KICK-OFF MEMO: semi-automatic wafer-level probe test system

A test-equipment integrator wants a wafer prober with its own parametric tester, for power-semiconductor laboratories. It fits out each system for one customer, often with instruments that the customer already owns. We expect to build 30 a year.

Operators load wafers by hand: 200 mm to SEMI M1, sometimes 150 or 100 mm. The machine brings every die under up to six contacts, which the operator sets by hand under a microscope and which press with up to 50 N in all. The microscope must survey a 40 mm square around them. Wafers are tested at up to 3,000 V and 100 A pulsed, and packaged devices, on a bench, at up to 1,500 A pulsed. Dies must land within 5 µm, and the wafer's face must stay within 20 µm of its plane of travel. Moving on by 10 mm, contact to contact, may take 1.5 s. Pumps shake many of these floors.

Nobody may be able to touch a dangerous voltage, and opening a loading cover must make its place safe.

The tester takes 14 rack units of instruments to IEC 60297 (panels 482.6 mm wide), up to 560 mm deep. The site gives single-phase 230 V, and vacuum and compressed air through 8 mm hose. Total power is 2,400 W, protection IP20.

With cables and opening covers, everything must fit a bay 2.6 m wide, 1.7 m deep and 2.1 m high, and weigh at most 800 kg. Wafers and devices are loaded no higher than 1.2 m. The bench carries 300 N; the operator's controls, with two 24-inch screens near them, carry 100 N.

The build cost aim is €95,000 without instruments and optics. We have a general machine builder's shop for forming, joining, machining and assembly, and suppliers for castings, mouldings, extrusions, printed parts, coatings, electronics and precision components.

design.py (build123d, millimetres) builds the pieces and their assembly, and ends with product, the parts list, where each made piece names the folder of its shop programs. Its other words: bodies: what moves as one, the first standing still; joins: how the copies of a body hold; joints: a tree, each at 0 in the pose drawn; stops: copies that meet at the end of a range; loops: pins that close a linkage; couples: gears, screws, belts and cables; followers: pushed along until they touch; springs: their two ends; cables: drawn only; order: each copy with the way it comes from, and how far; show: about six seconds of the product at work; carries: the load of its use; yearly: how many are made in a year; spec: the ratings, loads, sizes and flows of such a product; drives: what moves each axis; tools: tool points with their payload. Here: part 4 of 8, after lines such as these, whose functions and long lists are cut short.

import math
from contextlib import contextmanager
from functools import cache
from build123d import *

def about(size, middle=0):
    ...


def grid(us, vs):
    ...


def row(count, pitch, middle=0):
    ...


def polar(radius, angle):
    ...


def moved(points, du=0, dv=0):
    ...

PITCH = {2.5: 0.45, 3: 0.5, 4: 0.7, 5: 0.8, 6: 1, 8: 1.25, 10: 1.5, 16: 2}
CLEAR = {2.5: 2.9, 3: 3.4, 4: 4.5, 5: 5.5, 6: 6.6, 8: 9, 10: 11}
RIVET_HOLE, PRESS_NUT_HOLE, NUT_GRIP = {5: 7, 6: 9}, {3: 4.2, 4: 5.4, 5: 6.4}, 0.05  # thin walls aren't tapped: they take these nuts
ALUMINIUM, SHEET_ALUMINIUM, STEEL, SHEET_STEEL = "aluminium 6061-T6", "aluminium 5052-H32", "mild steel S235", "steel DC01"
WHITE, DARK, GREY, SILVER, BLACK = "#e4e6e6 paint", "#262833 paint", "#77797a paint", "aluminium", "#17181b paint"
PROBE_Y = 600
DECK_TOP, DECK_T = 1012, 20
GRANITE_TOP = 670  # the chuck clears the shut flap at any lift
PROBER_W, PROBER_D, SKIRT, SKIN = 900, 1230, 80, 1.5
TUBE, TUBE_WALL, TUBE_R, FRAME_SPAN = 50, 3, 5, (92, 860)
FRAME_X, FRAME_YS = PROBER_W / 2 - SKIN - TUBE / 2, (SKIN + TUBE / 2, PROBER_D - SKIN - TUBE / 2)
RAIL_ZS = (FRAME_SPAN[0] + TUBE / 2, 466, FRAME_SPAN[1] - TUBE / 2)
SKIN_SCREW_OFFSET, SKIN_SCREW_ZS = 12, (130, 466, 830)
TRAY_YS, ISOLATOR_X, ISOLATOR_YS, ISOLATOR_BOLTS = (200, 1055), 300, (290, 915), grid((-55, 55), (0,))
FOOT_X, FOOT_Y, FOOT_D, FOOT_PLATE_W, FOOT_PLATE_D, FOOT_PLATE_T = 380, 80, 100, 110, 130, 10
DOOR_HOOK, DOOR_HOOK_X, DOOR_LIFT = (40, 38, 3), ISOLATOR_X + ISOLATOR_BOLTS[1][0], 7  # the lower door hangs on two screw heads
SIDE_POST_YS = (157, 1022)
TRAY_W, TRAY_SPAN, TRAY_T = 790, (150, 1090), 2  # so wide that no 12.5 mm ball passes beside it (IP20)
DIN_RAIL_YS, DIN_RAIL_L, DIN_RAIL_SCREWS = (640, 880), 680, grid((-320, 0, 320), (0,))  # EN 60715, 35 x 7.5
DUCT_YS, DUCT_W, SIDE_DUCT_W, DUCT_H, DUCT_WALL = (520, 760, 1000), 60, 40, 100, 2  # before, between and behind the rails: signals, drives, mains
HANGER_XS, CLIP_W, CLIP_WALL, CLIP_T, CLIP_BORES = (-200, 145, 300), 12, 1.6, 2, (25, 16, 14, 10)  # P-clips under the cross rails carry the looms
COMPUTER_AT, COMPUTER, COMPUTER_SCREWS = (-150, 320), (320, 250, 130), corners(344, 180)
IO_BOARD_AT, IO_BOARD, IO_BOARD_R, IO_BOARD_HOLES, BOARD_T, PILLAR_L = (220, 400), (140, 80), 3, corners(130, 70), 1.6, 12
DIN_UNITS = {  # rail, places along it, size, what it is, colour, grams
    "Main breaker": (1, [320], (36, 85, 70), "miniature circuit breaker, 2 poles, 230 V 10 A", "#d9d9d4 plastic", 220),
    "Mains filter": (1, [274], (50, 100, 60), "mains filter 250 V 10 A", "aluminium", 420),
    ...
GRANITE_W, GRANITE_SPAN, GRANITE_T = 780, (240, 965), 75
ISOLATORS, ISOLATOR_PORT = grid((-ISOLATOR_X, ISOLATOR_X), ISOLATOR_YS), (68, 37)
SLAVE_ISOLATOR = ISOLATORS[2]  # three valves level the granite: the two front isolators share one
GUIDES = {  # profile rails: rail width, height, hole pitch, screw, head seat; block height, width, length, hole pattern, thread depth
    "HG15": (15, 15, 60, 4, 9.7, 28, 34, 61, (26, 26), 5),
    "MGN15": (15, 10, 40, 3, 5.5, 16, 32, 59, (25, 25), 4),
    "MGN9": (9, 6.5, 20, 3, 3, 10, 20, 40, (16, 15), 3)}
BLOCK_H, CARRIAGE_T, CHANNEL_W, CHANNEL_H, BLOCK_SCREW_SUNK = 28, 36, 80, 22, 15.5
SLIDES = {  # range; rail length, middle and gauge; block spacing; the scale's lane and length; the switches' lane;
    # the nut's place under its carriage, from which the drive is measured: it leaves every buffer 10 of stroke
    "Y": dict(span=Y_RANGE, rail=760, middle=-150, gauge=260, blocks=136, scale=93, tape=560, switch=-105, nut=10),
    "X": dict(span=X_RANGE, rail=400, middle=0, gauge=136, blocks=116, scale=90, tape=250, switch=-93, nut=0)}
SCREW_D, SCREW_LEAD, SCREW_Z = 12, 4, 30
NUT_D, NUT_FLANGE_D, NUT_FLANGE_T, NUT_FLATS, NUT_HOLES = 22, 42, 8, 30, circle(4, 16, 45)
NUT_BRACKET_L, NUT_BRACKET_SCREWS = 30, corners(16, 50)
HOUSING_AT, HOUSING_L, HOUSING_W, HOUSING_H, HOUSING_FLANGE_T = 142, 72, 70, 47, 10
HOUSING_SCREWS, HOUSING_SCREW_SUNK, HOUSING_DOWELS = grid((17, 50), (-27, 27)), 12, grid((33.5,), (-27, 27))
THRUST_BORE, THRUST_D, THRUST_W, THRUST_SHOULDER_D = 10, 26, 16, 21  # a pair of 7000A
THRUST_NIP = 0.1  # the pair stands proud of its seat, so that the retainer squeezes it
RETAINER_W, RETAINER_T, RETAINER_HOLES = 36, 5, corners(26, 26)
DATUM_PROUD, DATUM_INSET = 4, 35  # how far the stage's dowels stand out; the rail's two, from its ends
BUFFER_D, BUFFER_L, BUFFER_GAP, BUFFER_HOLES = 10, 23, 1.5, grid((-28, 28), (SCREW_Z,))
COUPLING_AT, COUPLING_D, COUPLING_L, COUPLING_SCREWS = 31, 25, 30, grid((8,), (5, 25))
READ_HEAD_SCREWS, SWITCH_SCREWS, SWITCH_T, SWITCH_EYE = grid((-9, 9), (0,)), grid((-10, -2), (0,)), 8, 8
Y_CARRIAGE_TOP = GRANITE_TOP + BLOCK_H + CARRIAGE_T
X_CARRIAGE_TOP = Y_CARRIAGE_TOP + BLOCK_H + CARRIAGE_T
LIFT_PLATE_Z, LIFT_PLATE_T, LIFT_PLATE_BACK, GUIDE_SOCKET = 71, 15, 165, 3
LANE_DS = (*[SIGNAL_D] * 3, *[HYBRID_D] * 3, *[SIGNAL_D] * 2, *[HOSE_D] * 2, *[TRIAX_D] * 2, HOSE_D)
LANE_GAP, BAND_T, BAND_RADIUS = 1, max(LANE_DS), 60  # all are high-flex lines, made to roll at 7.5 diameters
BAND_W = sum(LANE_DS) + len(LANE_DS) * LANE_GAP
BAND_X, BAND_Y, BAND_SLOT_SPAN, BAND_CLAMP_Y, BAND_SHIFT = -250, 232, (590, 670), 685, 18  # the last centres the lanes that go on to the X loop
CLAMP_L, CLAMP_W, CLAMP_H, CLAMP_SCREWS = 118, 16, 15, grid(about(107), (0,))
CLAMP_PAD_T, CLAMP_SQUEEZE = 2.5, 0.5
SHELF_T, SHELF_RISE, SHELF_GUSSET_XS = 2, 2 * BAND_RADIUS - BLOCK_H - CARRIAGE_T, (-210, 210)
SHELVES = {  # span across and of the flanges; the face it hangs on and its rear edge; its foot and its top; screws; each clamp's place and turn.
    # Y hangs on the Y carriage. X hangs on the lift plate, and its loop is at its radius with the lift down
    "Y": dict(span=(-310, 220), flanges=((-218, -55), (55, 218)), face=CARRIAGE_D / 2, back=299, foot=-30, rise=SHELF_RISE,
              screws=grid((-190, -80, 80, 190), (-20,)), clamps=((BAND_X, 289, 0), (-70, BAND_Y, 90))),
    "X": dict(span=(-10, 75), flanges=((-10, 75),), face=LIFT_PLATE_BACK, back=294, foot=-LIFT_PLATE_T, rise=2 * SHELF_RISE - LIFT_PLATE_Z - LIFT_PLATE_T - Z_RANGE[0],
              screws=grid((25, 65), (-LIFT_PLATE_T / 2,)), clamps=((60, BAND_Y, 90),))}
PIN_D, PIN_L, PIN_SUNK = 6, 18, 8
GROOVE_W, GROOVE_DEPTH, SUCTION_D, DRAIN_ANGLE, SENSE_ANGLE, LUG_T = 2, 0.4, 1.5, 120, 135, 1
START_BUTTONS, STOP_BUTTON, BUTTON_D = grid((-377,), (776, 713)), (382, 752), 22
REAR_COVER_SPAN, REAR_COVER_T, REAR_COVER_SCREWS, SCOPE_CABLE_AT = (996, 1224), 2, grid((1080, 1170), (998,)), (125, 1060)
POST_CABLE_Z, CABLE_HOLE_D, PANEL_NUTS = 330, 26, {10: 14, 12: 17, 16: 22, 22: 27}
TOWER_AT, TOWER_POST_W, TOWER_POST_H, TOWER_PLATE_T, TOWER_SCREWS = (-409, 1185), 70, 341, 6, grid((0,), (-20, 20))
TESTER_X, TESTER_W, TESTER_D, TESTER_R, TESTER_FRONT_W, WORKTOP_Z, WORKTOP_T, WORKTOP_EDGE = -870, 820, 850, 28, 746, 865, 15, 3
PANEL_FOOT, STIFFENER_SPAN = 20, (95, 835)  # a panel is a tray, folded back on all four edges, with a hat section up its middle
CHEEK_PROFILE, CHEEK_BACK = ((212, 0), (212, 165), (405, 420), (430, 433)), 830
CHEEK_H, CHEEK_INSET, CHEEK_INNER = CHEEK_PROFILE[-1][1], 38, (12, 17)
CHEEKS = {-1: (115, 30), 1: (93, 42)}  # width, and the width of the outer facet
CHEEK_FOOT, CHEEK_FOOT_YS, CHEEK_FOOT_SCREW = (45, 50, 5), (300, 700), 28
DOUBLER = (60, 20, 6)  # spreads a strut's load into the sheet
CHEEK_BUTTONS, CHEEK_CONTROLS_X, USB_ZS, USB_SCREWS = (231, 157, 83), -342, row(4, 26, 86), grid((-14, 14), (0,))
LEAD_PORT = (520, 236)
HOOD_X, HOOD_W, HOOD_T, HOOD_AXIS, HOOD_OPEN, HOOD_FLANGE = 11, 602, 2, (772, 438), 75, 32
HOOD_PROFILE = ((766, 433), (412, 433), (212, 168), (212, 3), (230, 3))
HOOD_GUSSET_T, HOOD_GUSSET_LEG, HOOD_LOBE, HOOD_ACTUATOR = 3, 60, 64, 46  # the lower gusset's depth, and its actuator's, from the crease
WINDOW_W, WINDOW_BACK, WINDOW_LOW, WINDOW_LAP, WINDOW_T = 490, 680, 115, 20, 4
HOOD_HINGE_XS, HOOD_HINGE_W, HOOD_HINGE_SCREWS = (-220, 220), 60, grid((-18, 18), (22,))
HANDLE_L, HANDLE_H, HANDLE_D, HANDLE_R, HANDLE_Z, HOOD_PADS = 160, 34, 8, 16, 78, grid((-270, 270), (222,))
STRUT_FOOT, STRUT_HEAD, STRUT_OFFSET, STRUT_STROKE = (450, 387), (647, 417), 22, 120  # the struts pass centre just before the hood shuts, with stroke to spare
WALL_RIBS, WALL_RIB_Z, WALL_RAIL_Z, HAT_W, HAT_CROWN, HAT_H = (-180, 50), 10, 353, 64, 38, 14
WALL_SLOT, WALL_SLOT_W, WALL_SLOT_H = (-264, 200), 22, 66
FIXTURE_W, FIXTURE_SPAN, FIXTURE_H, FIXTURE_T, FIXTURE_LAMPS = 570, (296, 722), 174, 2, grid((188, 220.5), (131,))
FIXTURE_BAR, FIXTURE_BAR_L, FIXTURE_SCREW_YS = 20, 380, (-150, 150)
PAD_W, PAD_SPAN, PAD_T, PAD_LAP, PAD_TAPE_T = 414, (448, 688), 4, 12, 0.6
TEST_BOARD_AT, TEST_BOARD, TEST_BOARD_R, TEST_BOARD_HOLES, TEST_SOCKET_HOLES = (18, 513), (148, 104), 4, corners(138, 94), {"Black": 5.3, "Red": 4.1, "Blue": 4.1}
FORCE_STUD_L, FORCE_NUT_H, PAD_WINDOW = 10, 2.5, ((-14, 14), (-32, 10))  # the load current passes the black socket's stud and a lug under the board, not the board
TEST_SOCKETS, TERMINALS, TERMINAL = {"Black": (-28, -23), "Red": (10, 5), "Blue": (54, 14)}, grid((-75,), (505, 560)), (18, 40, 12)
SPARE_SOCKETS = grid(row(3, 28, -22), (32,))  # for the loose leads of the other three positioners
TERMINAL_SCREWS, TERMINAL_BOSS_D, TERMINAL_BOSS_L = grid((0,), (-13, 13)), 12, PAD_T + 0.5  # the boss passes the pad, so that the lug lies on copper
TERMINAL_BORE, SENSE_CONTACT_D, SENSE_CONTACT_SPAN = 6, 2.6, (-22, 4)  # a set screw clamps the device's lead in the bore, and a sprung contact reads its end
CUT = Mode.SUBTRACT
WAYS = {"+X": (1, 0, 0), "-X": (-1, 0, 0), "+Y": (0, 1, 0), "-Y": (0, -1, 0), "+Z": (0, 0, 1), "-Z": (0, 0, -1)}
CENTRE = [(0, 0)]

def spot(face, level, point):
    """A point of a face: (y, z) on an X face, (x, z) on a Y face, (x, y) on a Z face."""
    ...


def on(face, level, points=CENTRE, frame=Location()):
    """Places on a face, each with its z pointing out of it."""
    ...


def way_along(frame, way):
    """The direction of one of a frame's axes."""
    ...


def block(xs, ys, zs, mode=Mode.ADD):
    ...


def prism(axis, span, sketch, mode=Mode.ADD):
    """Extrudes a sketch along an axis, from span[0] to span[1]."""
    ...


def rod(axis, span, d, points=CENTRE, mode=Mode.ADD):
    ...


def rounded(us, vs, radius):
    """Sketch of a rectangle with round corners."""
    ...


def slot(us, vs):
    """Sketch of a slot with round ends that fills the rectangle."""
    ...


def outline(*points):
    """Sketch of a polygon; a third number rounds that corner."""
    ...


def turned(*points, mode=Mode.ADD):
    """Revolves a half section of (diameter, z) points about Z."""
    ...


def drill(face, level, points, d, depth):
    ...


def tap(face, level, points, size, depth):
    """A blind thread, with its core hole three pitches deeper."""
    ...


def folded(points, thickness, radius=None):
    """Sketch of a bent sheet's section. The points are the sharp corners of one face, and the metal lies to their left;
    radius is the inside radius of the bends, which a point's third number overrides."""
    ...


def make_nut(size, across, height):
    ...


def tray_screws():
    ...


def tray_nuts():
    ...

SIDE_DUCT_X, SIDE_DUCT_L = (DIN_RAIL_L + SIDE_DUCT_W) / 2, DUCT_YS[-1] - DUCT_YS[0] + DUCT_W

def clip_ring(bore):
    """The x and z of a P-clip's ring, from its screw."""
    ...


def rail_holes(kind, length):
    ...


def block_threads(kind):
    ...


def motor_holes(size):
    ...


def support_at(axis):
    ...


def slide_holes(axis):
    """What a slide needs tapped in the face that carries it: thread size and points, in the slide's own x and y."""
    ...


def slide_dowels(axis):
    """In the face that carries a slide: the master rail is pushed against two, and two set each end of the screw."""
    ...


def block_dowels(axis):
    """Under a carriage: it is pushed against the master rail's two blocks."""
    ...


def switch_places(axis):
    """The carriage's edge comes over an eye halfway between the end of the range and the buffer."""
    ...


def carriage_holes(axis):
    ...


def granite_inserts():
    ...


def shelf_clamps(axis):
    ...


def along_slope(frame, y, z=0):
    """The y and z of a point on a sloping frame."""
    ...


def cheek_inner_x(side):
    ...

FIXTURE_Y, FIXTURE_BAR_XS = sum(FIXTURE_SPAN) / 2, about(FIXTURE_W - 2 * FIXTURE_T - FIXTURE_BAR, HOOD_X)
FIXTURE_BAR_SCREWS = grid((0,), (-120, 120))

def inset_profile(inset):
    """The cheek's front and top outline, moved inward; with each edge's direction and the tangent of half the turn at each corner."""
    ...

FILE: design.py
def cheek_side(facet, inset):
    """A cheek's side sheet at x = 0, with a facet folded toward +x along each front and top edge; the facets meet in mitres."""
    slope, tilt = math.hypot(facet, inset), math.atan2(facet, inset)
    setback = 2 * SKIN * math.tan(tilt / 2)
    prism("X", (0, SKIN), outline(*((p.X, p.Y) for p in inset_profile(inset + setback + 0.5)[0]), (CHEEK_BACK, 0)))
    points, ways, halves = inset_profile(inset)
    for a, b, way, first, last in zip(points, points[1:], ways, halves, halves[1:]):
        along, outward, length = Vector(0, way.X, way.Y), Vector(0, -way.Y, way.X), (b - a).length
        up_slope, origin = Vector(math.sin(tilt), 0, 0) + outward * math.cos(tilt), Vector(0, a.X, a.Y)
        start, end = (1.2 if first else 0), length - (1.2 if last else 0)
        root = setback + 0.5
        extrude(Plane(origin + along * start, (1, 0, 0), Vector(1, 0, 0).cross(outward)) * folded([(root * math.sin(tilt), root * math.cos(tilt)), (0, 0), (0, -setback - 1)], SKIN), end - start, dir=along)
        flare = inset - SKIN * math.sin(tilt) - 0.1
        mitred = outline((start, root), (end, root), (length + last * flare, slope), (-first * flare, slope))
        extrude(Plane(origin, along, along.cross(up_slope)) * mitred, SKIN, dir=Vector(math.cos(tilt), 0, 0) - outward * math.sin(tilt))


def facet_reach(facet, inset):
    return facet + SKIN * inset / math.hypot(facet, inset)


@cache
def cheek_sheet(facet, inset, holes=()):
    with BuildPart() as part:
        cheek_side(facet, inset)
        for at, d in holes:
            drill("-X", 0, [at], d, SKIN)
    return part.part


def mirrored(shape):
    with BuildPart() as part:
        add(mirror(shape, Plane.YZ, mode=Mode.PRIVATE))
    return part.part


def make_left_cheek_outer():
    return cheek_sheet(CHEEKS[-1][1], CHEEK_INSET)


@cache
def make_left_cheek_inner():
    return mirrored(cheek_sheet(*CHEEK_INNER, ((STRUT_FOOT, CLEAR[6]),)))


@cache
def make_right_cheek_outer():
    return mirrored(cheek_sheet(CHEEKS[1][1], CHEEK_INSET, ((LEAD_PORT, CABLE_HOLE_D),)))


def make_right_cheek_inner():
    return cheek_sheet(*CHEEK_INNER, ((STRUT_FOOT, CLEAR[6]), (LEAD_PORT, CABLE_HOLE_D), (hood_sensor(), 12.3)))


def cheek_band(side):
    xs = (side * (TESTER_W / 2 - facet_reach(CHEEKS[side][1], CHEEK_INSET)), cheek_inner_x(side) + side * facet_reach(*CHEEK_INNER))
    prism("X", xs, folded([(CHEEK_BACK, CHEEK_H), *reversed(CHEEK_PROFILE)], SKIN))


CHEEK_SLOPE = Pos(CHEEK_CONTROLS_X, *CHEEK_PROFILE[1]) * Rot(math.degrees(math.atan2(CHEEK_PROFILE[2][1] - CHEEK_PROFILE[1][1], CHEEK_PROFILE[2][0] - CHEEK_PROFILE[1][0])), 0, 0)


@cache
def make_left_cheek_band():
    front = CHEEK_PROFILE[0][0]
    with BuildPart() as part:
        cheek_band(-1)
        with Locations(CHEEK_SLOPE):
            drill("+Z", 0, grid((0,), CHEEK_BUTTONS), BUTTON_D + 0.3, SKIN)
        for z in USB_ZS:
            prism("Y", (front, front + SKIN), rounded(about(15, CHEEK_CONTROLS_X), about(8, z), 1), CUT)
            drill("-Y", front, moved(USB_SCREWS, CHEEK_CONTROLS_X, z), CLEAR[2.5], SKIN)
    return part.part


@cache
def make_right_cheek_band():
    with BuildPart() as part:
        cheek_band(1)
    return part.part


@cache
def make_cheek_foot():
    width, depth, thickness = CHEEK_FOOT
    with BuildPart() as part:
        block((0, width), about(depth), (0, thickness))
        drill("+Z", thickness, [(CHEEK_FOOT_SCREW, 0)], 5, thickness)
    return part.part


@cache
def make_strut_doubler():
    length, width, thickness = DOUBLER
    with BuildPart() as part:
        prism("Z", (0, thickness), rounded(about(length), about(width), 2))
        drill("+Z", thickness, CENTRE, 6, thickness)
    return part.part


def hinge_screws(sign):
    return [(HOOD_X + x + u, HOOD_AXIS[0] + sign * v) for x in HOOD_HINGE_XS for u, v in HOOD_HINGE_SCREWS]


@cache
def make_rear_wall():
    """It closes both cheeks, and folds forward between them to carry the hood."""
    half, (left, right), t = TESTER_W / 2, (cheek_inner_x(side) for side in CHEEKS), HOOD_T
    shoulder, lip = CHEEK_H - CHEEK_INSET, HOOD_AXIS[0] + 6
    with BuildPart() as part:
        prism("Y", (CHEEK_BACK, CHEEK_BACK + t), outline((-half, 0), (half, 0), (half, shoulder), (half - CHEEKS[1][1], CHEEK_H), (right - 1, CHEEK_H), (right - 1, CHEEK_H - 5), (left + 1, CHEEK_H - 5), (left + 1, CHEEK_H),
                                                       (CHEEKS[-1][1] - half, CHEEK_H), (-half, shoulder)))
        prism("X", (left + 3, right - 3), folded([(CHEEK_BACK + t, CHEEK_H - 10), (CHEEK_BACK + t, CHEEK_H), (lip, CHEEK_H), (lip, CHEEK_H - 30)], t))
        drill("+Z", CHEEK_H, hinge_screws(1), CLEAR[5], t)
        prism("Y", (CHEEK_BACK, CHEEK_BACK + t), slot(about(WALL_SLOT_W, WALL_SLOT[0]), about(WALL_SLOT_H, WALL_SLOT[1])), CUT)
    return part.part


@cache
def hat_section(length):
    brim, crown = HAT_W / 2, HAT_CROWN / 2
    with BuildPart() as part:
        prism("Z", (0, length), folded([(brim, 0), (crown, 0), (crown, -HAT_H), (-crown, -HAT_H), (-crown, 0), (-brim, 0)], SKIN))
    return part.part


def make_wall_rib():
    return hat_section(WALL_RAIL_Z - HAT_W / 2 - 1 - WALL_RIB_Z)


def make_panel_stiffener():
    return hat_section(STIFFENER_SPAN[1] - STIFFENER_SPAN[0])


def make_wall_rail():
    """It runs over the ribs, from cheek to cheek."""
    return hat_section(cheek_inner_x(1) - cheek_inner_x(-1) - 6)


def make_slot_plug():
    """z = 0 is the wall's inner face: a flange, the neck in the slot, and a barb behind."""
    with BuildPart() as part:
        for span, larger in (((0, 2), 6), ((-HOOD_T, 0), 0), ((-HOOD_T - 2, -HOOD_T), 1.2)):
            prism("Z", span, slot(about(WALL_SLOT_W + larger), about(WALL_SLOT_H + larger)))
    return part.part


@cache
def make_usb_socket():
    with BuildPart() as part:
        prism("Z", (-SKIN - 8, -SKIN), slot(about(36), about(11)))
        block(about(14.2), about(7.2), (-30, 0))
        block(about(12.5), about(5.1), (-9, 0), CUT)
        drill("+Z", -SKIN, USB_SCREWS, 2.5, 8)
    return part.part


# ---------------------------------------------------------------- Hood, drawn shut about its axis
def from_hinge(points):
    return moved(points, -HOOD_AXIS[0], -HOOD_AXIS[1])


def hood_faces():
    """Frames on the hood's top, slope and lip: at the upper end of each, with y back toward the hinge and z outward; and their lengths."""
    points = from_hinge(HOOD_PROFILE[:4])
    return [(Pos(0, *a) * Rot(math.degrees(math.atan2(a[1] - b[1], a[0] - b[0])), 0, 0), math.dist(a, b)) for a, b in zip(points, points[1:])]


def hood_crease(number):
    """A frame on the upper (0) or lower (1) crease, with y along the inward bisector and z along the hood's x; and half the turn there."""
    (before, _), (after, _) = hood_faces()[number:number + 2]
    first, second = way_along(before, "-Z"), way_along(after, "-Z")
    return Plane(after.position, (first + second).cross(Vector(WAYS["+X"])), WAYS["+X"]).location, abs(first.get_angle(second)) / 2


def hood_sensor():
    """In the right cheek, facing the shut hood's actuator."""
    return moved([along_slope(hood_crease(1)[0], HOOD_ACTUATOR)], *HOOD_AXIS)[0]


def hood_gusset(number, depth=None):
    """It lies inside the side flanges, and bridges their gap at a crease."""
    half, near = hood_crease(number)[1], 2 * HOOD_T + 0.5
    leg, stretch = polar(HOOD_GUSSET_LEG, half), 1 / math.cos(math.radians(half))
    ends = [moved([polar(inset, 90 + half)], *leg)[0] for inset in (near, HOOD_FLANGE)]
    return outline((0, near * stretch, 4), *ends, (0, depth or HOOD_FLANGE * stretch, 12), *((-u, v) for u, v in reversed(ends)))


@cache
def make_upper_hood_gusset():
    with BuildPart() as part:
        prism("Z", (0, HOOD_GUSSET_T), hood_gusset(0))
    return part.part


@cache
def make_lower_hood_gusset():
    with BuildPart() as part:
        prism("Z", (0, HOOD_GUSSET_T), hood_gusset(1, HOOD_LOBE))
        drill("+Z", HOOD_GUSSET_T, [(0, HOOD_ACTUATOR)], 12.3, HOOD_GUSSET_T)
    return part.part


def window_screws():
    """On each of the hood's faces."""
    edge, back, low = WINDOW_W / 2 + WINDOW_LAP / 2, WINDOW_BACK + WINDOW_LAP / 2 - HOOD_PROFILE[0][0], WINDOW_LOW - WINDOW_LAP / 2 - HOOD_PROFILE[2][1]
    return grid(row(3, 220), (back,)) + grid((-edge, edge), (-190, -300)), grid((-edge, edge), (-165,)), grid((-220, 220), (low,))


HANDLE_SCREWS = grid(about(HANDLE_L), (HANDLE_Z - HOOD_PROFILE[2][1],))


@cache
def make_hood():
    half, t = HOOD_W / 2, HOOD_T
    with BuildPart() as part:
        prism("X", about(HOOD_W - 4 * t - 1), folded(from_hinge(HOOD_PROFILE), t))
        for (face, length), (first, last), holes in zip(hood_faces(), ((10, 17), (17, 12), (12, 22)), window_screws()):
            for edge in ([(half, -HOOD_FLANGE), (half, 0), (half - 10, 0)], [(10 - half, 0), (-half, 0), (-half, -HOOD_FLANGE)]):
                extrude(face * Pos(0, -first, 0) * (Plane.XZ * folded(edge, t)), length - first - last, dir=way_along(face, "-Y"))
            with Locations(face):
                drill("+Z", 0, holes, CLEAR[4], t)
        with Locations(hood_faces()[2][0]):
            drill("+Z", 0, HANDLE_SCREWS, CLEAR[4], t)
        (front, low), (back, top) = from_hinge([(HOOD_PROFILE[2][0], WINDOW_LOW), (WINDOW_BACK, CHEEK_H)])
        with Locations(hood_faces()[1][0]):  # a bar stays along the upper crease
            block(about(WINDOW_W), (-hood_faces()[1][1], -WINDOW_LAP), (-2 * t, t), CUT)
        block(about(WINDOW_W), (front, front + 2 * t), (low, top), CUT)
        block(about(WINDOW_W), (from_hinge(HOOD_PROFILE)[1][0] + WINDOW_LAP, back), (top - t, top), CUT)
        drill("+Z", top, moved(hinge_screws(-1), -HOOD_X, -HOOD_AXIS[0]), CLEAR[5], t)
        drill("+X", half, from_hinge([STRUT_HEAD]), CLEAR[6], HOOD_W)
    return part.part


@cache
def make_hood_window():
    faces, t = hood_faces(), HOOD_T
    bends = [along_slope(face, t * math.tan(math.radians(abs(face.orientation.X - before.orientation.X)) / 2) * -1, -t) for (before, _), (face, _) in zip(faces, faces[1:])]
    start, end = from_hinge([(WINDOW_BACK + WINDOW_LAP, CHEEK_H - t), (HOOD_PROFILE[2][0] + t, WINDOW_LOW - WINDOW_LAP)])
    with BuildPart() as part:
        prism("X", about(WINDOW_W + 2 * WINDOW_LAP), folded([start, *bends, end], WINDOW_T, 10))
        for (face, _), holes in zip(faces, window_screws()):
            with Locations(face):
                drill("+Z", -t, holes, 6, WINDOW_T)
    return part.part


@cache
def make_window_nut():
    with BuildPart() as part:
        add(make_nut(4, 7, 5.5))
        turned((4, 0), (10, 0), (10, 1), (4, 1))
    return part.part


@cache
def make_hood_handle():
    with BuildPart() as part:
        with BuildLine(Plane.XZ) as bow:
            FilletPolyline((-HANDLE_L / 2, 0), (-HANDLE_L / 2, HANDLE_H), (HANDLE_L / 2, HANDLE_H), (HANDLE_L / 2, 0), radius=HANDLE_R)
        with BuildSketch(), Locations((-HANDLE_L / 2, 0)):
            Circle(HANDLE_D / 2)
        sweep(path=bow.wire())
        tap("-Z", 0, grid(about(HANDLE_L), (0,)), 4, 10)
    return part.part


@cache
def make_butt_hinge_leaf(sign):
    """About the pin; sign 1 is the leaf on the rear wall, with the outer knuckles."""
    half, seat_z = HOOD_HINGE_W / 2, CHEEK_H - HOOD_AXIS[1]
    with BuildPart() as part:
        block(about(HOOD_HINGE_W), (sign * 6, sign * 32), (seat_z, seat_z + 6))
        for span in ((-half, -15.05), (15.05, half)) if sign > 0 else ((-15, 15),):
            rod("X", span, 10)
            block(span, (0, sign * 7), (seat_z + 1, seat_z + 5))
        rod("X", about(HOOD_HINGE_W), 5 if sign > 0 else 5.05, mode=Mode.ADD if sign > 0 else CUT)
        drill("-Z", seat_z, [(u, sign * v) for u, v in HOOD_HINGE_SCREWS], 5, 6)
    return part.part


def strut_length(angle):
    head = (Pos(0, *HOOD_AXIS) * Rot(-angle, 0, 0) * Pos(0, *from_hinge([STRUT_HEAD])[0])).position
    return math.dist((head.Y, head.Z), STRUT_FOOT), math.degrees(math.atan2(head.Z - STRUT_FOOT[1], head.Y - STRUT_FOOT[0]))


STRUT_SHUT, STRUT_OPEN, STRUT_ANGLE = strut_length(0)[0], *strut_length(HOOD_OPEN)


def strut_eye(x):
    rod("Y", about(10), 14, [(x, 0)])
    rod("Y", about(10), 6.05, [(x, 0)], CUT)


@cache
def make_gas_spring_rod():
    """Along x from its eye, with the piston at its end."""
    piston = STRUT_SHUT - 24
    with BuildPart() as part:
        rod("X", (5, piston), 6)
        rod("X", (piston - 8, piston), 12)
        strut_eye(0)
    return part.part


@cache
def make_gas_spring_tube():
    guide = STRUT_SHUT - 32
    with BuildPart() as part:
        rod("X", (guide - 25, STRUT_OPEN - 12), 15)
        rod("X", (guide, STRUT_OPEN - 5), 8)
        rod("X", (guide, STRUT_OPEN - 18), 12.05, mode=CUT)
        rod("X", (guide - 25, guide), 6.05, mode=CUT)
        strut_eye(STRUT_OPEN)
    return part.part


@cache
def make_strut_pivot(reach):
    """z = 0 is its shoulder, and the eye turns about z = reach."""
    with BuildPart() as part:
        turned((0, -7.5), (6, -7.5), (6, 0), (11, 0), (11, reach - 5.05), (6, reach - 5.05), (6, reach + 5.05), (10, reach + 5.05), (10, reach + 7), (0, reach + 7))
    return part.part


# ---------------------------------------------------------------- Fixture
def pad_outline(inset, radius):
    return rounded(about(PAD_W - 2 * inset), (PAD_SPAN[0] + inset, PAD_SPAN[1] - inset), radius)


@cache
def make_pad_tape():
    with BuildPart() as part:
        prism("Z", (0, PAD_TAPE_T), pad_outline(1, 2))
        prism("Z", (0, PAD_TAPE_T), pad_outline(PAD_LAP, 8), CUT)
    return part.part


@cache
def make_fixture_box():
    half, (front, back), t = FIXTURE_W / 2, FIXTURE_SPAN, FIXTURE_T
    with BuildPart() as part:
        prism("Y", (front + 2 * t + 0.5, back - 2 * t - 0.5), folded([(half, 0), (half, FIXTURE_H), (-half, FIXTURE_H), (-half, 0)], t))
        prism("X", about(FIXTURE_W - 4 * t - 1), folded([(back, 0), (back, FIXTURE_H), (front, FIXTURE_H), (front, 0)], t))
        for wall in ((front, front + t), (back - t, back)):  # the front and back reach past the sides' edges
            block(about(FIXTURE_W), wall, (0, FIXTURE_H - 2 * t - 1))
        prism("Z", (FIXTURE_H - t, FIXTURE_H), pad_outline(PAD_LAP, 8), CUT)
        drill("-Y", front, FIXTURE_LAMPS, 10.3, t)
        drill("+X", half, [(FIXTURE_Y + y, FIXTURE_BAR / 2) for y in FIXTURE_SCREW_YS], CLEAR[4], FIXTURE_W)
    return part.part


@cache
def make_fixture_bar():
    with BuildPart() as part:
        block(about(FIXTURE_BAR), about(FIXTURE_BAR_L), (0, FIXTURE_BAR))
        tap("-Z", 0, FIXTURE_BAR_SCREWS, 5, 12)
        tap("+X", FIXTURE_BAR / 2, grid(FIXTURE_SCREW_YS, (FIXTURE_BAR / 2,)), 4, 9)
    return part.part


@cache
def make_fixture_pad():
    with BuildPart() as part:
        prism("Z", (0, PAD_T), pad_outline(0, 2))
        drill("+Z", PAD_T, moved(TEST_BOARD_HOLES, *TEST_BOARD_AT), CLEAR[3], PAD_T)
        drill("+Z", PAD_T, moved(TERMINALS, *TERMINAL_SCREWS[0]), TERMINAL_BOSS_D + 0.5, PAD_T)
        drill("+Z", PAD_T, moved(TERMINALS, *TERMINAL_SCREWS[1]), CLEAR[5], PAD_T)
        drill("+Z", PAD_T, TERMINALS, SENSE_CONTACT_D, PAD_T)
        prism("Z", (0, PAD_T), Pos(*TEST_BOARD_AT) * rounded(*PAD_WINDOW, 8), CUT)
    return part.part


@cache
def make_current_terminal():
    width, depth, height = TERMINAL
    with BuildPart() as part:
        prism("Z", (0, height), rounded(about(width), about(depth), 2))
        rod("Z", (-TERMINAL_BOSS_L, 0), TERMINAL_BOSS_D, TERMINAL_SCREWS[:1])
        drill("+Z", height, CENTRE, TERMINAL_BORE, height)  # for the lead of a packaged device
        drill("-X", -width / 2, [(0, height / 2)], 5, width / 2)
        drill("+Z", height, TERMINAL_SCREWS, 5, height + TERMINAL_BOSS_L)
    return part.part


@cache
def make_sense_contact():
    """z = 0 is the pad's top, on which its collar stops. Its plunger stands free in the terminal's bore, so it touches nothing but the device's lead."""
    (tail, tip), grip, collar = SENSE_CONTACT_SPAN, SENSE_CONTACT_D + 2 * NUT_GRIP, SENSE_CONTACT_D + 1
    with BuildPart() as part:
        turned((0, tail), (2, tail), (2, -PAD_T - 2), (grip, -PAD_T), (grip, 0), (collar, 0), (collar, 0.5), (1.4, 0.5), (1.4, tip - 1.5), (2.2, tip - 1.5), (2.2, tip), (0, tip))
    return part.part


@cache
def make_test_board():
    with BuildPart() as part:
        prism("Z", (0, BOARD_T), rounded(about(TEST_BOARD[0]), about(TEST_BOARD[1]), TEST_BOARD_R))
        drill("+Z", BOARD_T, TEST_BOARD_HOLES, 3.2, BOARD_T)
        for colour, at in TEST_SOCKETS.items():
            drill("+Z", BOARD_T, [at], TEST_SOCKET_HOLES[colour], BOARD_T)
        drill("+Z", BOARD_T, SPARE_SOCKETS, TEST_SOCKET_HOLES["Red"], BOARD_T)
    return part.part


@cache
def make_test_socket(stud_d=4, stud_l=BOARD_T + 2):
    with BuildPart() as part:
        turned((0, -stud_l), (stud_d, -stud_l), (stud_d, 0), (12, 0), (12, 8), (9, 8), (9, 30), (6, 36), (0, 36))
    return part.part


@cache
def make_spare_socket():
    with BuildPart() as part:
        turned((0, -BOARD_T - 2), (4, -BOARD_T - 2), (4, 0), (12, 0), (12, 8), (0, 8))
        drill("+Z", 8, CENTRE, 4, 7)
    return part.part


@cache
def make_indicator():
    with BuildPart() as part:
        turned((0, -18), (10, -18), (10, 0), (13, 0), (12, 4, 3), (0, 4))
    return part.part


# ---------------------------------------------------------------- Parts list, places and order of assembly
PIECES, PLACES, BODIES, JOINS, ORDER = {}, {}, {"frame": []}, [], []
OPEN_STEPS = [ORDER]
UP, DOWN, LEFT, RIGHT, FRONT, BACK = (WAYS[k] for k in ("+Z", "-Z", "-X", "+X", "-Y", "+Y"))


def made(name, material, finish, folder=None, **words):
    PIECES[name] = {"folder": folder or name.lower().replace(" ", "_"), "material": material, "finish": finish, **words}
    return name


def bought(name, what, finish=None, grams=None, **words):
    PIECES[name] = {"bought": what, **({"finish": finish} if finish else {}), **({"grams": grams} if grams else {}), **words}
    return name


def threads(face, level, points, size, depth, male=False, pitch=None):
    """Threads of a bought unit, running from a face into it."""
    return [{"male": male, "d": size, "pitch": pitch or PITCH[size], "from": list(spot(face, level, p)), "to": list(spot(face, level - depth * sum(WAYS[face]), p))} for p in points]


def way_of(place, way=UP):
    return tuple(round(v, 5) + 0.0 for v in (place * Pos(*way)).position - place.position)


def point_of(place, point=(0, 0, 0)):
    return [round(v, 4) for v in (place * Pos(*point)).position]


def copies(name, places, body="frame"):
    """Sets copies of a piece in their places and gives their names."""
    places = places if isinstance(places, list) else [places]
    before = len(PLACES.setdefault(name, []))
    PLACES[name] += places
    names = [f"{name}-{before + k + 1}" for k in range(len(places))]
    BODIES.setdefault(body, []).extend(names)
    return names


def step(names, way=UP, travel=None, **words):
    OPEN_STEPS[-1].append({"put": names, **({} if "path" in words else {"from": list(way), "travel": travel or 120}), **words})
    return names


def put(name, places, body="frame", way=UP, travel=None, **words):
    """Sets copies and brings them in, all from one way."""
    return step(copies(name, places, body), way, travel, **words)


def insert(name, places, body="frame", travel=None, way=UP):
    """Sets copies and brings each in along an axis of its own."""
    names, by_way = copies(name, places, body), {}
    for copy, place in zip(names, places):
        by_way.setdefault(way_of(place, way), []).append(copy)
    for direction, some in by_way.items():
        step(some, direction, travel)
    return names


def screws(size, length, places, body="frame", standard="ISO4762"):
    kind = {"ISO4762": "Cap screw", "ISO7380": "Button screw", "ISO4026": "Set screw"}[standard]
    return insert(bought(f"{kind} M{size}x{length}", f"{standard} M{size}x{length}"), places, body, length + 2 * size)


def buttons(size, length, places, body="frame"):
    return screws(size, length, places, body, "ISO7380")


def join(ones, others, how):
    """Joins copies pair by pair, or several to one."""
    JOINS.extend([a, b, how] for a, b in zip(ones, others * len(ones) if len(others) == 1 else others))


def rivet_nuts(size, places, hosts):
    name = bought(f"Rivet nut M{size}", f"blind rivet nut M{size}, flush, knurled", "zinc steel", size / 2.5, threads=threads("+Z", 0, CENTRE, size, 2 * size + 2))
    join(insert(name, places, travel=20), hosts, "crimp")


def press_nuts(size, places, hosts, body="frame"):
    name = bought(f"Press nut M{size}", f"self-clinching nut M{size}, long body", "zinc steel", size / 4, threads=threads("+Z", 0.8 * size, CENTRE, size, 0.8 * size + 1.4))
    join(insert(name, places, body, 4), hosts, "press")


def slide_nuts(places):
    """A magnet keeps each on its post until its screw holds it."""
    insert(bought("Slide nut", "slide nut M5, 14 x 14 x 4, with two lugs for a 5.5 mm slot and an inlaid magnet", "zinc steel", 6.2, threads=threads("+Z", 4, CENTRE, 5, 4)), places, travel=50)


EARTHED = {}


def earth_stud(host, place, body="frame", label=None):
    """Welded on before the coat, and masked."""
    light = "aluminium" in PIECES[host[0].rsplit("-", 1)[0]]["material"]
    name = bought("Aluminium earth stud" if light else "Earth stud", f"{'aluminium' if light else 'steel'} weld stud M4 with ring terminal, tooth washer and nut", "tin", 3, material="aluminium" if light else "steel")
    join(insert(name, [place], body, 15), host, "weld")
    EARTHED[label or host[0]] = place


@contextmanager
def group(name, way=UP, travel=None, **words):
    """What is built aside, and then comes in as one."""
    OPEN_STEPS.append([])
    yield
    steps = OPEN_STEPS.pop()
    OPEN_STEPS[-1].append({"group": name, "steps": steps})
    step(["@" + name], way, travel, **words)


JOINTS, COUPLES, LOOPS, STOPS, FOLLOWERS, SPRINGS, DRIVES = [], [], [], [], [], [], []


def joint(name, kind, parent, child, at, axis, span=None, **words):
    JOINTS.append({"name": name, "type": kind, "on": parent, "moves": child, "at": list(at), "axis": list(axis), **({"range": list(span)} if span else {}), **words})


CABLES = []
POWER, SIGNAL, HOSE, EARTH, TRIAX = "#222226 rubber", "#77797c rubber", "#6fa8dc plastic", "#9acd32 rubber", "#b3262b rubber"


def cable(d, finish, *route, bend=None):
    """A cable through corners, each rounded; a corner's fourth number is its own radius. A body's name stands before the corners that this body carries."""
    body, points = "frame", []
    for item in route:
        if isinstance(item, str):
            body = item
        else:
            points.append((body, Vector(*item[:3]), item[3] if len(item) == 4 else bend or 4 * d))
    legs = [b[1] - a[1] for a, b in zip(points, points[1:])]
    needs = [0, *(radius * math.tan(math.radians(before.get_angle(after)) / 2) for (_, _, radius), before, after in zip(points[1:], legs, legs[1:])), 0]
    shares = [min(1, 0.98 * leg.length / max(a + b, 0.001)) for leg, a, b in zip(legs, needs, needs[1:])]  # two corners share a short leg
    stations = [(*points[0][:2], legs[0])]
    for k, (body, corner, _) in enumerate(points[1:-1]):
        before, after, setback = legs[k].normalized(), legs[k + 1].normalized(), needs[k + 1] * min(shares[k:k + 2])
        stations += [(body, corner - before * setback, before), (body, corner + after * setback, after)] if setback > 0.5 else [(body, corner, after)]
    stations.append((*points[-1][:2], legs[-1]))
    CABLES.append({"d": d, "finish": finish, "through": [[body, [round(v, 2) for v in at], [round(v, 4) for v in way.normalized()]] for body, at, way in stations]})


def via(frame, *points):
    return [(*point_of(frame, p[:3]), *p[3:]) for p in points]


def p_clips(bore, places, body="frame", length=10):
    """Each is sprung open over its cables, and shut by its screw."""
    insert(bought(f"P-clip {bore}", f"rubber-lined steel P-clip {bore} x {CLIP_W}, for M5", "zinc steel", bore / 2), places, body, 20)
    buttons(5, length, [place * Pos(0, 0, CLIP_T) for place in places], body)
    return [place * Pos(clip_ring(bore)[0], 0, clip_ring(bore)[1]) for place in places]


# ---- Prober frame, MIG welded, with feet, isolators and electrics
for name in ("Upright", "Side rail", "Cross rail", "Foot plate", "Tower bracket"):
    made(name, STEEL, GREY)
FACING = {1: Location(), -1: Rot(0, 0, 180)}
uprights = put("Upright", [Pos(side * FRAME_X, y, FRAME_SPAN[0]) * FACING[side] for side in (-1, 1) for y in FRAME_YS])
side_rails = {side: put("Side rail", [Pos(side * FRAME_X, PROBER_D / 2, z) * FACING[side] for z in RAIL_ZS], way=(side, 0, 0)) for side in (-1, 1)}
for side, ends in ((-1, uprights[:2]), (1, uprights[2:])):
    for end in ends:
        join(side_rails[side], [end], "weld")
for y, level, ends in [(FRAME_YS[0], 0, uprights[::2]), (FRAME_YS[1], 0, uprights[1::2]), (FRAME_YS[1], 2, uprights[1::2]), *((y, 0, None) for y in TRAY_YS), *((y, 1, None) for y in ISOLATOR_YS)]:
    join(ends or [side_rails[-1][level], side_rails[1][level]], put("Cross rail", Pos(0, y, RAIL_ZS[level])), "weld")
FEET = grid((-FOOT_X, FOOT_X), (FOOT_Y, PROBER_D - FOOT_Y))
foot_plates = put("Foot plate", on("+Z", FRAME_SPAN[0] - FOOT_PLATE_T, FEET), way=DOWN)
join(foot_plates, ["Cross rail-1", "Cross rail-2"] * 2, "weld")
join(foot_plates, [side_rails[side][0] for side in (-1, -1, 1, 1)], "weld")
join(put("Tower bracket", Pos(*TOWER_AT, DECK_TOP - REAR_COVER_T)), ["Cross rail-3"], "weld")
prober_floors = put(made("Prober floor", SHEET_STEEL, GREY), [Pos(0, 0, FRAME_SPAN[0]), Pos(0, PROBER_D, FRAME_SPAN[0]) * FACING[-1]], way=DOWN)
join(prober_floors, ["Cross rail-1", "Cross rail-2"], "weld")
join(prober_floors, ["Cross rail-4", "Cross rail-5"], "weld")
earth_stud(side_rails[1][1:2], on("-Z", RAIL_ZS[1] - TUBE / 2, [(FRAME_X - 10, 700)])[0], label="prober frame")
for side, face in ((-1, "-X"), (1, "+X")):
    for upright, y in zip(uprights[side + 1:], FRAME_YS):
        holes = grid(about(2 * SKIN_SCREW_OFFSET, y), SKIN_SCREW_ZS)
        rivet_nuts(5, on(face, side * (FRAME_X + TUBE / 2), holes[y < PROBER_D / 2:]), [upright])  # the door takes no screw at its sides
    rivet_nuts(5, on(face, side * (FRAME_X + TUBE / 2), grid((PROBER_D / 2,), RAIL_ZS[::2])), side_rails[side][::2])
rivet_nuts(6, on("+X", FRAME_X + TUBE / 2, grid(SIDE_POST_YS, RAIL_ZS)), side_rails[1] * 2)
rivet_nuts(6, on("+Z", RAIL_ZS[0] + TUBE / 2, tray_screws()), ["Cross rail-4", "Cross rail-5"] * 2)
DOOR_HOOKS = grid((-DOOR_HOOK_X, DOOR_HOOK_X), FRAME_YS[:1])
rivet_nuts(6, on("+Z", RAIL_ZS[0] + TUBE / 2, DOOR_HOOKS), ["Cross rail-1"])
HANGERS = []
for rail, y in zip(("Cross rail-6", "Cross rail-7"), ISOLATOR_YS):
    rivet_nuts(6, on("+Z", RAIL_ZS[1] + TUBE / 2, [p for x in (-ISOLATOR_X, ISOLATOR_X) for p in moved(ISOLATOR_BOLTS, x, y)]), [rail])
    hangers = on("-Z", RAIL_ZS[1] - TUBE / 2, grid(HANGER_XS, (y,)))
    rivet_nuts(5, hangers, [rail])
    HANGERS.append(p_clips(CLIP_BORES[0], hangers))
bought("Levelling foot", "levelling foot 100 mm, stem M16 x 100", "chrome", 650, threads=threads("+Z", 125, CENTRE, 16, 85, True))
put(bought("Foot nut", "ISO4032 M16"), on("-Z", FRAME_SPAN[0] - FOOT_PLATE_T, FEET), way=DOWN)
put("Levelling foot", on("+Z", 0, FEET), way=DOWN)

TRAY = Pos(0, 0, FRAME_SPAN[0] + TUBE)
TRAY_TOP = TRAY * Pos(0, 0, TRAY_T)
bought("Spacer pillar", "hexagon spacer M3 x 12, threaded through", "brass", 2, threads=threads("+Z", PILLAR_L, CENTRE, 3, PILLAR_L))
with group("electrics", path=[[0, 0, 15], [0, -1150, 0]]):
    tray = put(made("Electrics tray", "galvanised steel DX51D", "zinc steel"), TRAY)
    press_nuts(4, on("-Z", 0, tray_nuts(), TRAY), tray)
    for name, width, length, places in (("Wiring duct", DUCT_W, DIN_RAIL_L, [Pos(0, y, 0) for y in DUCT_YS]),
                                        ("Side duct", SIDE_DUCT_W, SIDE_DUCT_L, [Pos(side * SIDE_DUCT_X, DUCT_YS[1], 0) * Rot(0, 0, side * 90) for side in (-1, 1)])):
        bought(name, f"self-adhesive slotted wiring duct {width} x {DUCT_H} with lid, {length} long", "#9a9da0 plastic", round(length * (width + DUCT_H) / 280), material="PVC")
        join(put(name, [TRAY_TOP * Pos(0, 0, DUCT_H / 2) * place for place in places]), tray, "glue")
    rails = put(bought("Mounting rail", "top-hat rail EN 60715 35 x 7.5, 680 long", "zinc steel", 230), on("+Z", 0, grid((0,), DIN_RAIL_YS), TRAY_TOP))
    buttons(4, 6, on("+Z", 1, [p for y in DIN_RAIL_YS for p in moved(DIN_RAIL_SCREWS, 0, y)], TRAY_TOP))
    for name, (rail, xs, size, what, colour, grams) in DIN_UNITS.items():
        join(put(bought(name, what, colour, grams), on("+Z", 0, grid(xs, [DIN_RAIL_YS[rail]]), TRAY_TOP)), [rails[rail]], "snap")
    put(bought("Computer", "fanless industrial computer 230 V 120 W with Ethernet and USB", "#3a3d42 paint", 6500), TRAY_TOP * Pos(*COMPUTER_AT, 0))
    buttons(4, 8, on("+Z", 2, moved(COMPUTER_SCREWS, *COMPUTER_AT), TRAY_TOP))
    put("Spacer pillar", on("+Z", 0, moved(IO_BOARD_HOLES, *IO_BOARD_AT), TRAY_TOP))
    screws(3, 6, on("-Z", 0, moved(IO_BOARD_HOLES, *IO_BOARD_AT), TRAY))
    put(made("IO board", "FR4", "green"), TRAY_TOP * Pos(*IO_BOARD_AT, PILLAR_L))
    screws(3, 6, on("+Z", PILLAR_L + BOARD_T, moved(IO_BOARD_HOLES, *IO_BOARD_AT), TRAY_TOP))
buttons(6, 12, on("+Z", 0, tray_screws(), TRAY_TOP))
for name, words, grams in (("Air isolator", "with levelling valve", 1400), ("Slave isolator", "without valve", 1250)):
    bought(name, f"pneumatic vibration isolator, 100 kg, 2 mm each way between its stops, {words}", "#4a4d52 paint", grams, threads=threads("+Z", GRANITE_TOP - GRANITE_T - RAIL_ZS[1] - TUBE / 2, CENTRE, 10, 22))
ISOLATOR_SEATS = dict(zip(ISOLATORS, on("+Z", RAIL_ZS[1] + TUBE / 2, ISOLATORS)))
for at, place in ISOLATOR_SEATS.items():
    put("Slave isolator" if at == SLAVE_ISOLATOR else "Air isolator", place)
    screws(6, 16, on("+Z", 6, ISOLATOR_BOLTS, place))

# ---- Granite base and stage
GRANITE = Pos(0, 0, GRANITE_TOP)
Y_SLIDE, Y_TOP, X_TOP = Pos(0, PROBE_Y, GRANITE_TOP) * Rot(0, 0, 90), Pos(0, PROBE_Y, Y_CARRIAGE_TOP), Pos(0, PROBE_Y, X_CARRIAGE_TOP)
LIFT_TOP = X_TOP * Pos(0, 0, LIFT_PLATE_Z + LIFT_PLATE_T)

# Every screw on the stage and on the microscope's slides goes in with medium thread lock
bought("Granite base", "lapped granite base 780 x 910 x 75, T-shaped, with bonded inserts and dowel holes, grade 00", "#2b2b2e plastic", 128000, material="granite",
       threads=[t for size, points in granite_inserts().items() for t in threads("+Z", 0, points, size, 14)])
bought("Y rail", "profile rail guide HGH15CA, size 15, rail 760 with two blocks", "steel", 1100)
bought("X rail", "profile rail guide HGH15CA, size 15, rail 400 with two blocks", "steel", 580)
bought("Y runner block", PIECES["Y rail"]["bought"], "steel", 180, threads=block_threads("HG15"))

bought("X runner block", PIECES["X rail"]["bought"], "steel", 180, threads=block_threads("HG15"))
LOCK_THREAD = threads("+Z", THRUST_W + 8, CENTRE, THRUST_BORE, 8, True, 1)
bought("Y ball screw", "preloaded ball screw 12 x 4, C3, 643 long, with nut", "steel", 540, threads=LOCK_THREAD)
bought("X ball screw", "preloaded ball screw 12 x 4, C3, 336 long, with nut", "steel", 270, threads=LOCK_THREAD)
bought("Y ball nut", PIECES["Y ball screw"]["bought"], "steel", 120)
bought("X ball nut", PIECES["X ball screw"]["bought"], "steel", 120)
bought("Thrust bearing inner ring", "angular contact ball bearing pair 7000A DB, 10 x 26 x 16", "steel", 14)
bought("Thrust bearing outer ring", PIECES["Thrust bearing inner ring"]["bought"], "steel", 24)
bought("Floating bearing inner ring", "BEARING 608")
bought("Floating bearing outer ring", "BEARING 608")
bought("Bearing lock nut", "bearing lock nut M10 x 1", "blackened steel", 6, threads=threads("+Z", 8, CENTRE, THRUST_BORE, 8, pitch=1))
bought("Coupling", "bellows coupling 25 x 30, bores 8 and 8, clamping hubs", SILVER, 30, threads=threads("+Y", -0.5, COUPLING_SCREWS, 3, 8))
bought("Stage motor", "closed-loop stepper motor NEMA 23, 1.2 N m, 3 A, with encoder", BLACK, 800)
bought("Stage motor rotor", PIECES["Stage motor"]["bought"], "steel", 250)
bought("Buffer", "urethane buffer 10 x 23 with M4 stud", "black rubber", 4, threads=threads("+Z", 0, CENTRE, 4, 5, True))
bought("Y scale", "linear encoder, 0.1 um, self-adhesive scale 560 with read head", "gold", 16)
bought("X scale", "linear encoder, 0.1 um, self-adhesive scale 250 with read head", "gold", 8)
bought("Y read head", PIECES["Y scale"]["bought"], BLACK, 25, threads=threads("+Z", BLOCK_H, READ_HEAD_SCREWS, 4, 7))
bought("X read head", PIECES["X scale"]["bought"], BLACK, 25, threads=threads("+Z", BLOCK_H, READ_HEAD_SCREWS, 4, 7))
bought("Home switch", "optical home and limit switch with background suppression, 5 to 30 mm, 24 V", "black plastic", 6)
bought("Dowel", f"ISO2338 {PIN_D}x{PIN_L}")
bought("Clamp pad", f"self-adhesive rubber strip {BAND_W} x {CLAMP_W} x {CLAMP_PAD_T}, 40 Shore A", "black rubber", 4, material="rubber EPDM")
for name in ("Deck post", "Screw housing", "Screw support", "Nut bracket", "Bearing retainer", "Y carriage", "X carriage", "Lift housing", "Lift plate", "Theta table", "Theta pusher", "Theta motor bracket", "Cable clamp"):
    made(name, ALUMINIUM, SILVER)


def guide(rail, runner, kind, length, place, blocks, base, carriage):
    """A rail is screwed down, and its blocks are run on from one end."""
    size, head_seat = GUIDES[kind][3:5]
    put(rail, place, base, way_of(place))
    screws(size, {4: 20, 3: 12 if head_seat > 3 else 10}[size], on("+Z", head_seat, rail_holes(kind, length), place), base)
    for at in reversed(blocks):
        put(runner, at, carriage, way_of(place, LEFT), length)


def home_switch(place, body):
    put("Home switch", place, body, way_of(place))
    screws(3, 14, on("+Z", SWITCH_T, SWITCH_SCREWS, place), body)


def cable_clamp(place, body):
    with group(f"clamp {len(PLACES.get('Cable clamp', [])) + 1}"):
        clamp = put("Cable clamp", place, body)
        join(put("Clamp pad", place, body, DOWN), clamp, "glue")
    screws(4, 25, on("+Z", CLAMP_H, CLAMP_SCREWS, place), body)


def lane_at(lane):
    """A lane's x in the Y loop, and its y in the X loop."""
    offset = sum(LANE_DS[:lane]) + (lane + 0.5) * LANE_GAP + LANE_DS[lane] / 2 - BAND_W / 2
    return BAND_X + offset, BAND_Y + offset - BAND_SHIFT


def fit_shelf(axis, top, body, face, stud):
    s = SHELVES[axis]
    with group(f"{axis} shelf"):
        shelf = put(made(f"{axis} cable shelf", SHEET_STEEL, "zinc steel"), top, body)
        if axis == "Y":
            join(put(made("Shelf gusset", SHEET_STEEL, "zinc steel"), [top * Pos(x, 0, 0) for x in SHELF_GUSSET_XS], body, BACK), shelf, "weld")
        earth_stud(shelf, on(face, s["rise"] - SHELF_T * (face == "-Z"), [stud], top)[0], body)
        press_nuts(4, [nut for place in shelf_clamps(axis) for nut in on("-Z", -SHELF_T, CLAMP_SCREWS, top * place)], shelf, body)
    insert(bought("Shelf screw with thread lock", "ISO7380 M4x8"), on("+Y", s["face"] + SHELF_T, s["screws"], top), body, 16)
    for place in shelf_clamps(axis):
        cable_clamp(top * place, body)


def thrust_bearings(place, body, rotor):
    """Retainer, bearing pair and lock nut, over the end of a ball screw."""
    insert("Bearing retainer", [place * Pos(0, 0, -RETAINER_T)], body)
    step(copies("Thrust bearing inner ring", place, rotor) + copies("Thrust bearing outer ring", place, body), way_of(place))
    insert("Bearing lock nut", [place * Pos(0, 0, THRUST_W)], rotor)


def slide(axis, frame, base, carriage):
    """The master rail and its blocks lie against dowels; the other rail is tightened as the carriage is run along."""
    s, holes, rotor, name = SLIDES[axis], slide_holes(axis), f"{axis} screw", f"stage {axis.lower()}"
    forward, backward = way_of(frame, RIGHT), way_of(frame, LEFT)
    drive = frame * Pos(s["nut"], 0, 0)
    housing, support = drive * Pos(HOUSING_AT, 0, 0), drive * Pos(support_at(axis), 0, 0) * Rot(0, 0, 180)
    along = lambda x, face="+X": on(face, x, [(0, SCREW_Z)], drive)[0]
    shoulder, bed = along(HOUSING_AT - THRUST_NIP), ["Granite base-1" if axis == "Y" else "Y carriage-1"]
    join(insert("Dowel", on("+Z", DATUM_PROUD - PIN_L, slide_dowels(axis), frame), base, 25), bed, "glue" if axis == "Y" else "press")
    for y in about(s["gauge"]):
        guide(f"{axis} rail", f"{axis} runner block", "HG15", s["rail"], frame * Pos(s["middle"], y, 0), [frame * Pos(x, y, 0) for x in about(s["blocks"])], base, carriage)
    with group(f"{axis} drive"):
        shaft, nut = copies(f"{axis} ball screw", shoulder, rotor), copies(f"{axis} ball nut", along(-NUT_BRACKET_L / 2), carriage)
        step(shaft + nut)
        put("Nut bracket", drive * Pos(0, 0, SCREW_Z), carriage, forward)
        screws(4, 16, on("-Z", -NUT_FLANGE_T, NUT_HOLES, along(-NUT_BRACKET_L / 2)), carriage)
        thrust_bearings(shoulder, base, rotor)
        put("Screw housing", housing, base, forward)
        buttons(4, 12, on("-Z", -RETAINER_T, RETAINER_HOLES, shoulder), base)
        coupling = put("Coupling", along(HOUSING_AT + COUPLING_AT), rotor, forward)
        flange = along(HOUSING_AT + HOUSING_L, "-X")
        stator, armature = copies("Stage motor", flange, base), copies("Stage motor rotor", flange, rotor)
        step(stator + armature, forward)
        screws(4, 12, on("-Z", -5, motor_holes(57), flange), base)
        screws(3, 10, on("+Y", 4, COUPLING_SCREWS, along(HOUSING_AT + COUPLING_AT)), rotor)
        far = along(support_at(axis) - 8)
        inner, outer = copies("Floating bearing inner ring", far, rotor), copies("Floating bearing outer ring", far, base)
        step(inner + outer, backward)
        put("Screw support", support, base, backward)
        insert("Buffer", on("-X", 0, BUFFER_HOLES, housing) + on("-X", 0, BUFFER_HOLES, support), base, 12)
    join(shaft + armature, coupling, "clamp")
    join(inner, shaft, "press")
    screws(6, 45, on("+Z", HOUSING_H - HOUSING_SCREW_SUNK, holes[6], frame), base)
    for at in switch_places(axis):
        home_switch(frame * Pos(*at, 0), base)
    tape = copies(f"{axis} scale", frame * Pos(sum(s["span"]) / 2, s["scale"], 0), base)
    step(tape + copies(f"{axis} read head", frame * Pos(0, s["scale"], 0), carriage))
    join(tape, bed, "glue")
    top = Y_TOP if axis == "Y" else X_TOP
    with group(f"{axis} carriage with dowels"):
        plate = put(f"{axis} carriage", top, carriage)
        join(insert("Dowel", on("-Z", BLOCK_H + PIN_L - DATUM_PROUD, block_dowels(axis), frame), carriage, 25), plate, "press")
    screws(4, 25, on("+Z", BLOCK_H + CARRIAGE_T - BLOCK_SCREW_SUNK, carriage_holes(axis), frame), carriage)
    screws(5, 16, on("+Z", BLOCK_H + CARRIAGE_T - 6, NUT_BRACKET_SCREWS, drive), carriage)  # tightened last, at the motor's end, so that the nut finds the screw
    joint(name, "slide", base, carriage, point_of(frame, (0, s["gauge"] / 2, 10)), forward, s["span"])
    joint(f"{name} screw", "hinge", base, rotor, point_of(along(HOUSING_AT)), forward)
    COUPLES.append({"follows": f"{name} screw", "drive": name, "ratio": -360 / SCREW_LEAD, "between": shaft + nut, "unit": True})
    DRIVES.append({"joint": name, "by": stator + armature, "rated": 680, "peak": 1360, "speed": 100})  # 0.48 N m at 1500 rpm, 90 % efficient


def on_rim(disc, d, thickness, angle):
    return on("+X", d / 2, [(0, thickness / 2)], disc * Rot(0, 0, angle))[0]


def rim_lug(name, place, size, length):
    insert(name, [place], "chuck")
    screws(size, length, [place * Pos(0, 0, LUG_T)], "chuck")
    return place
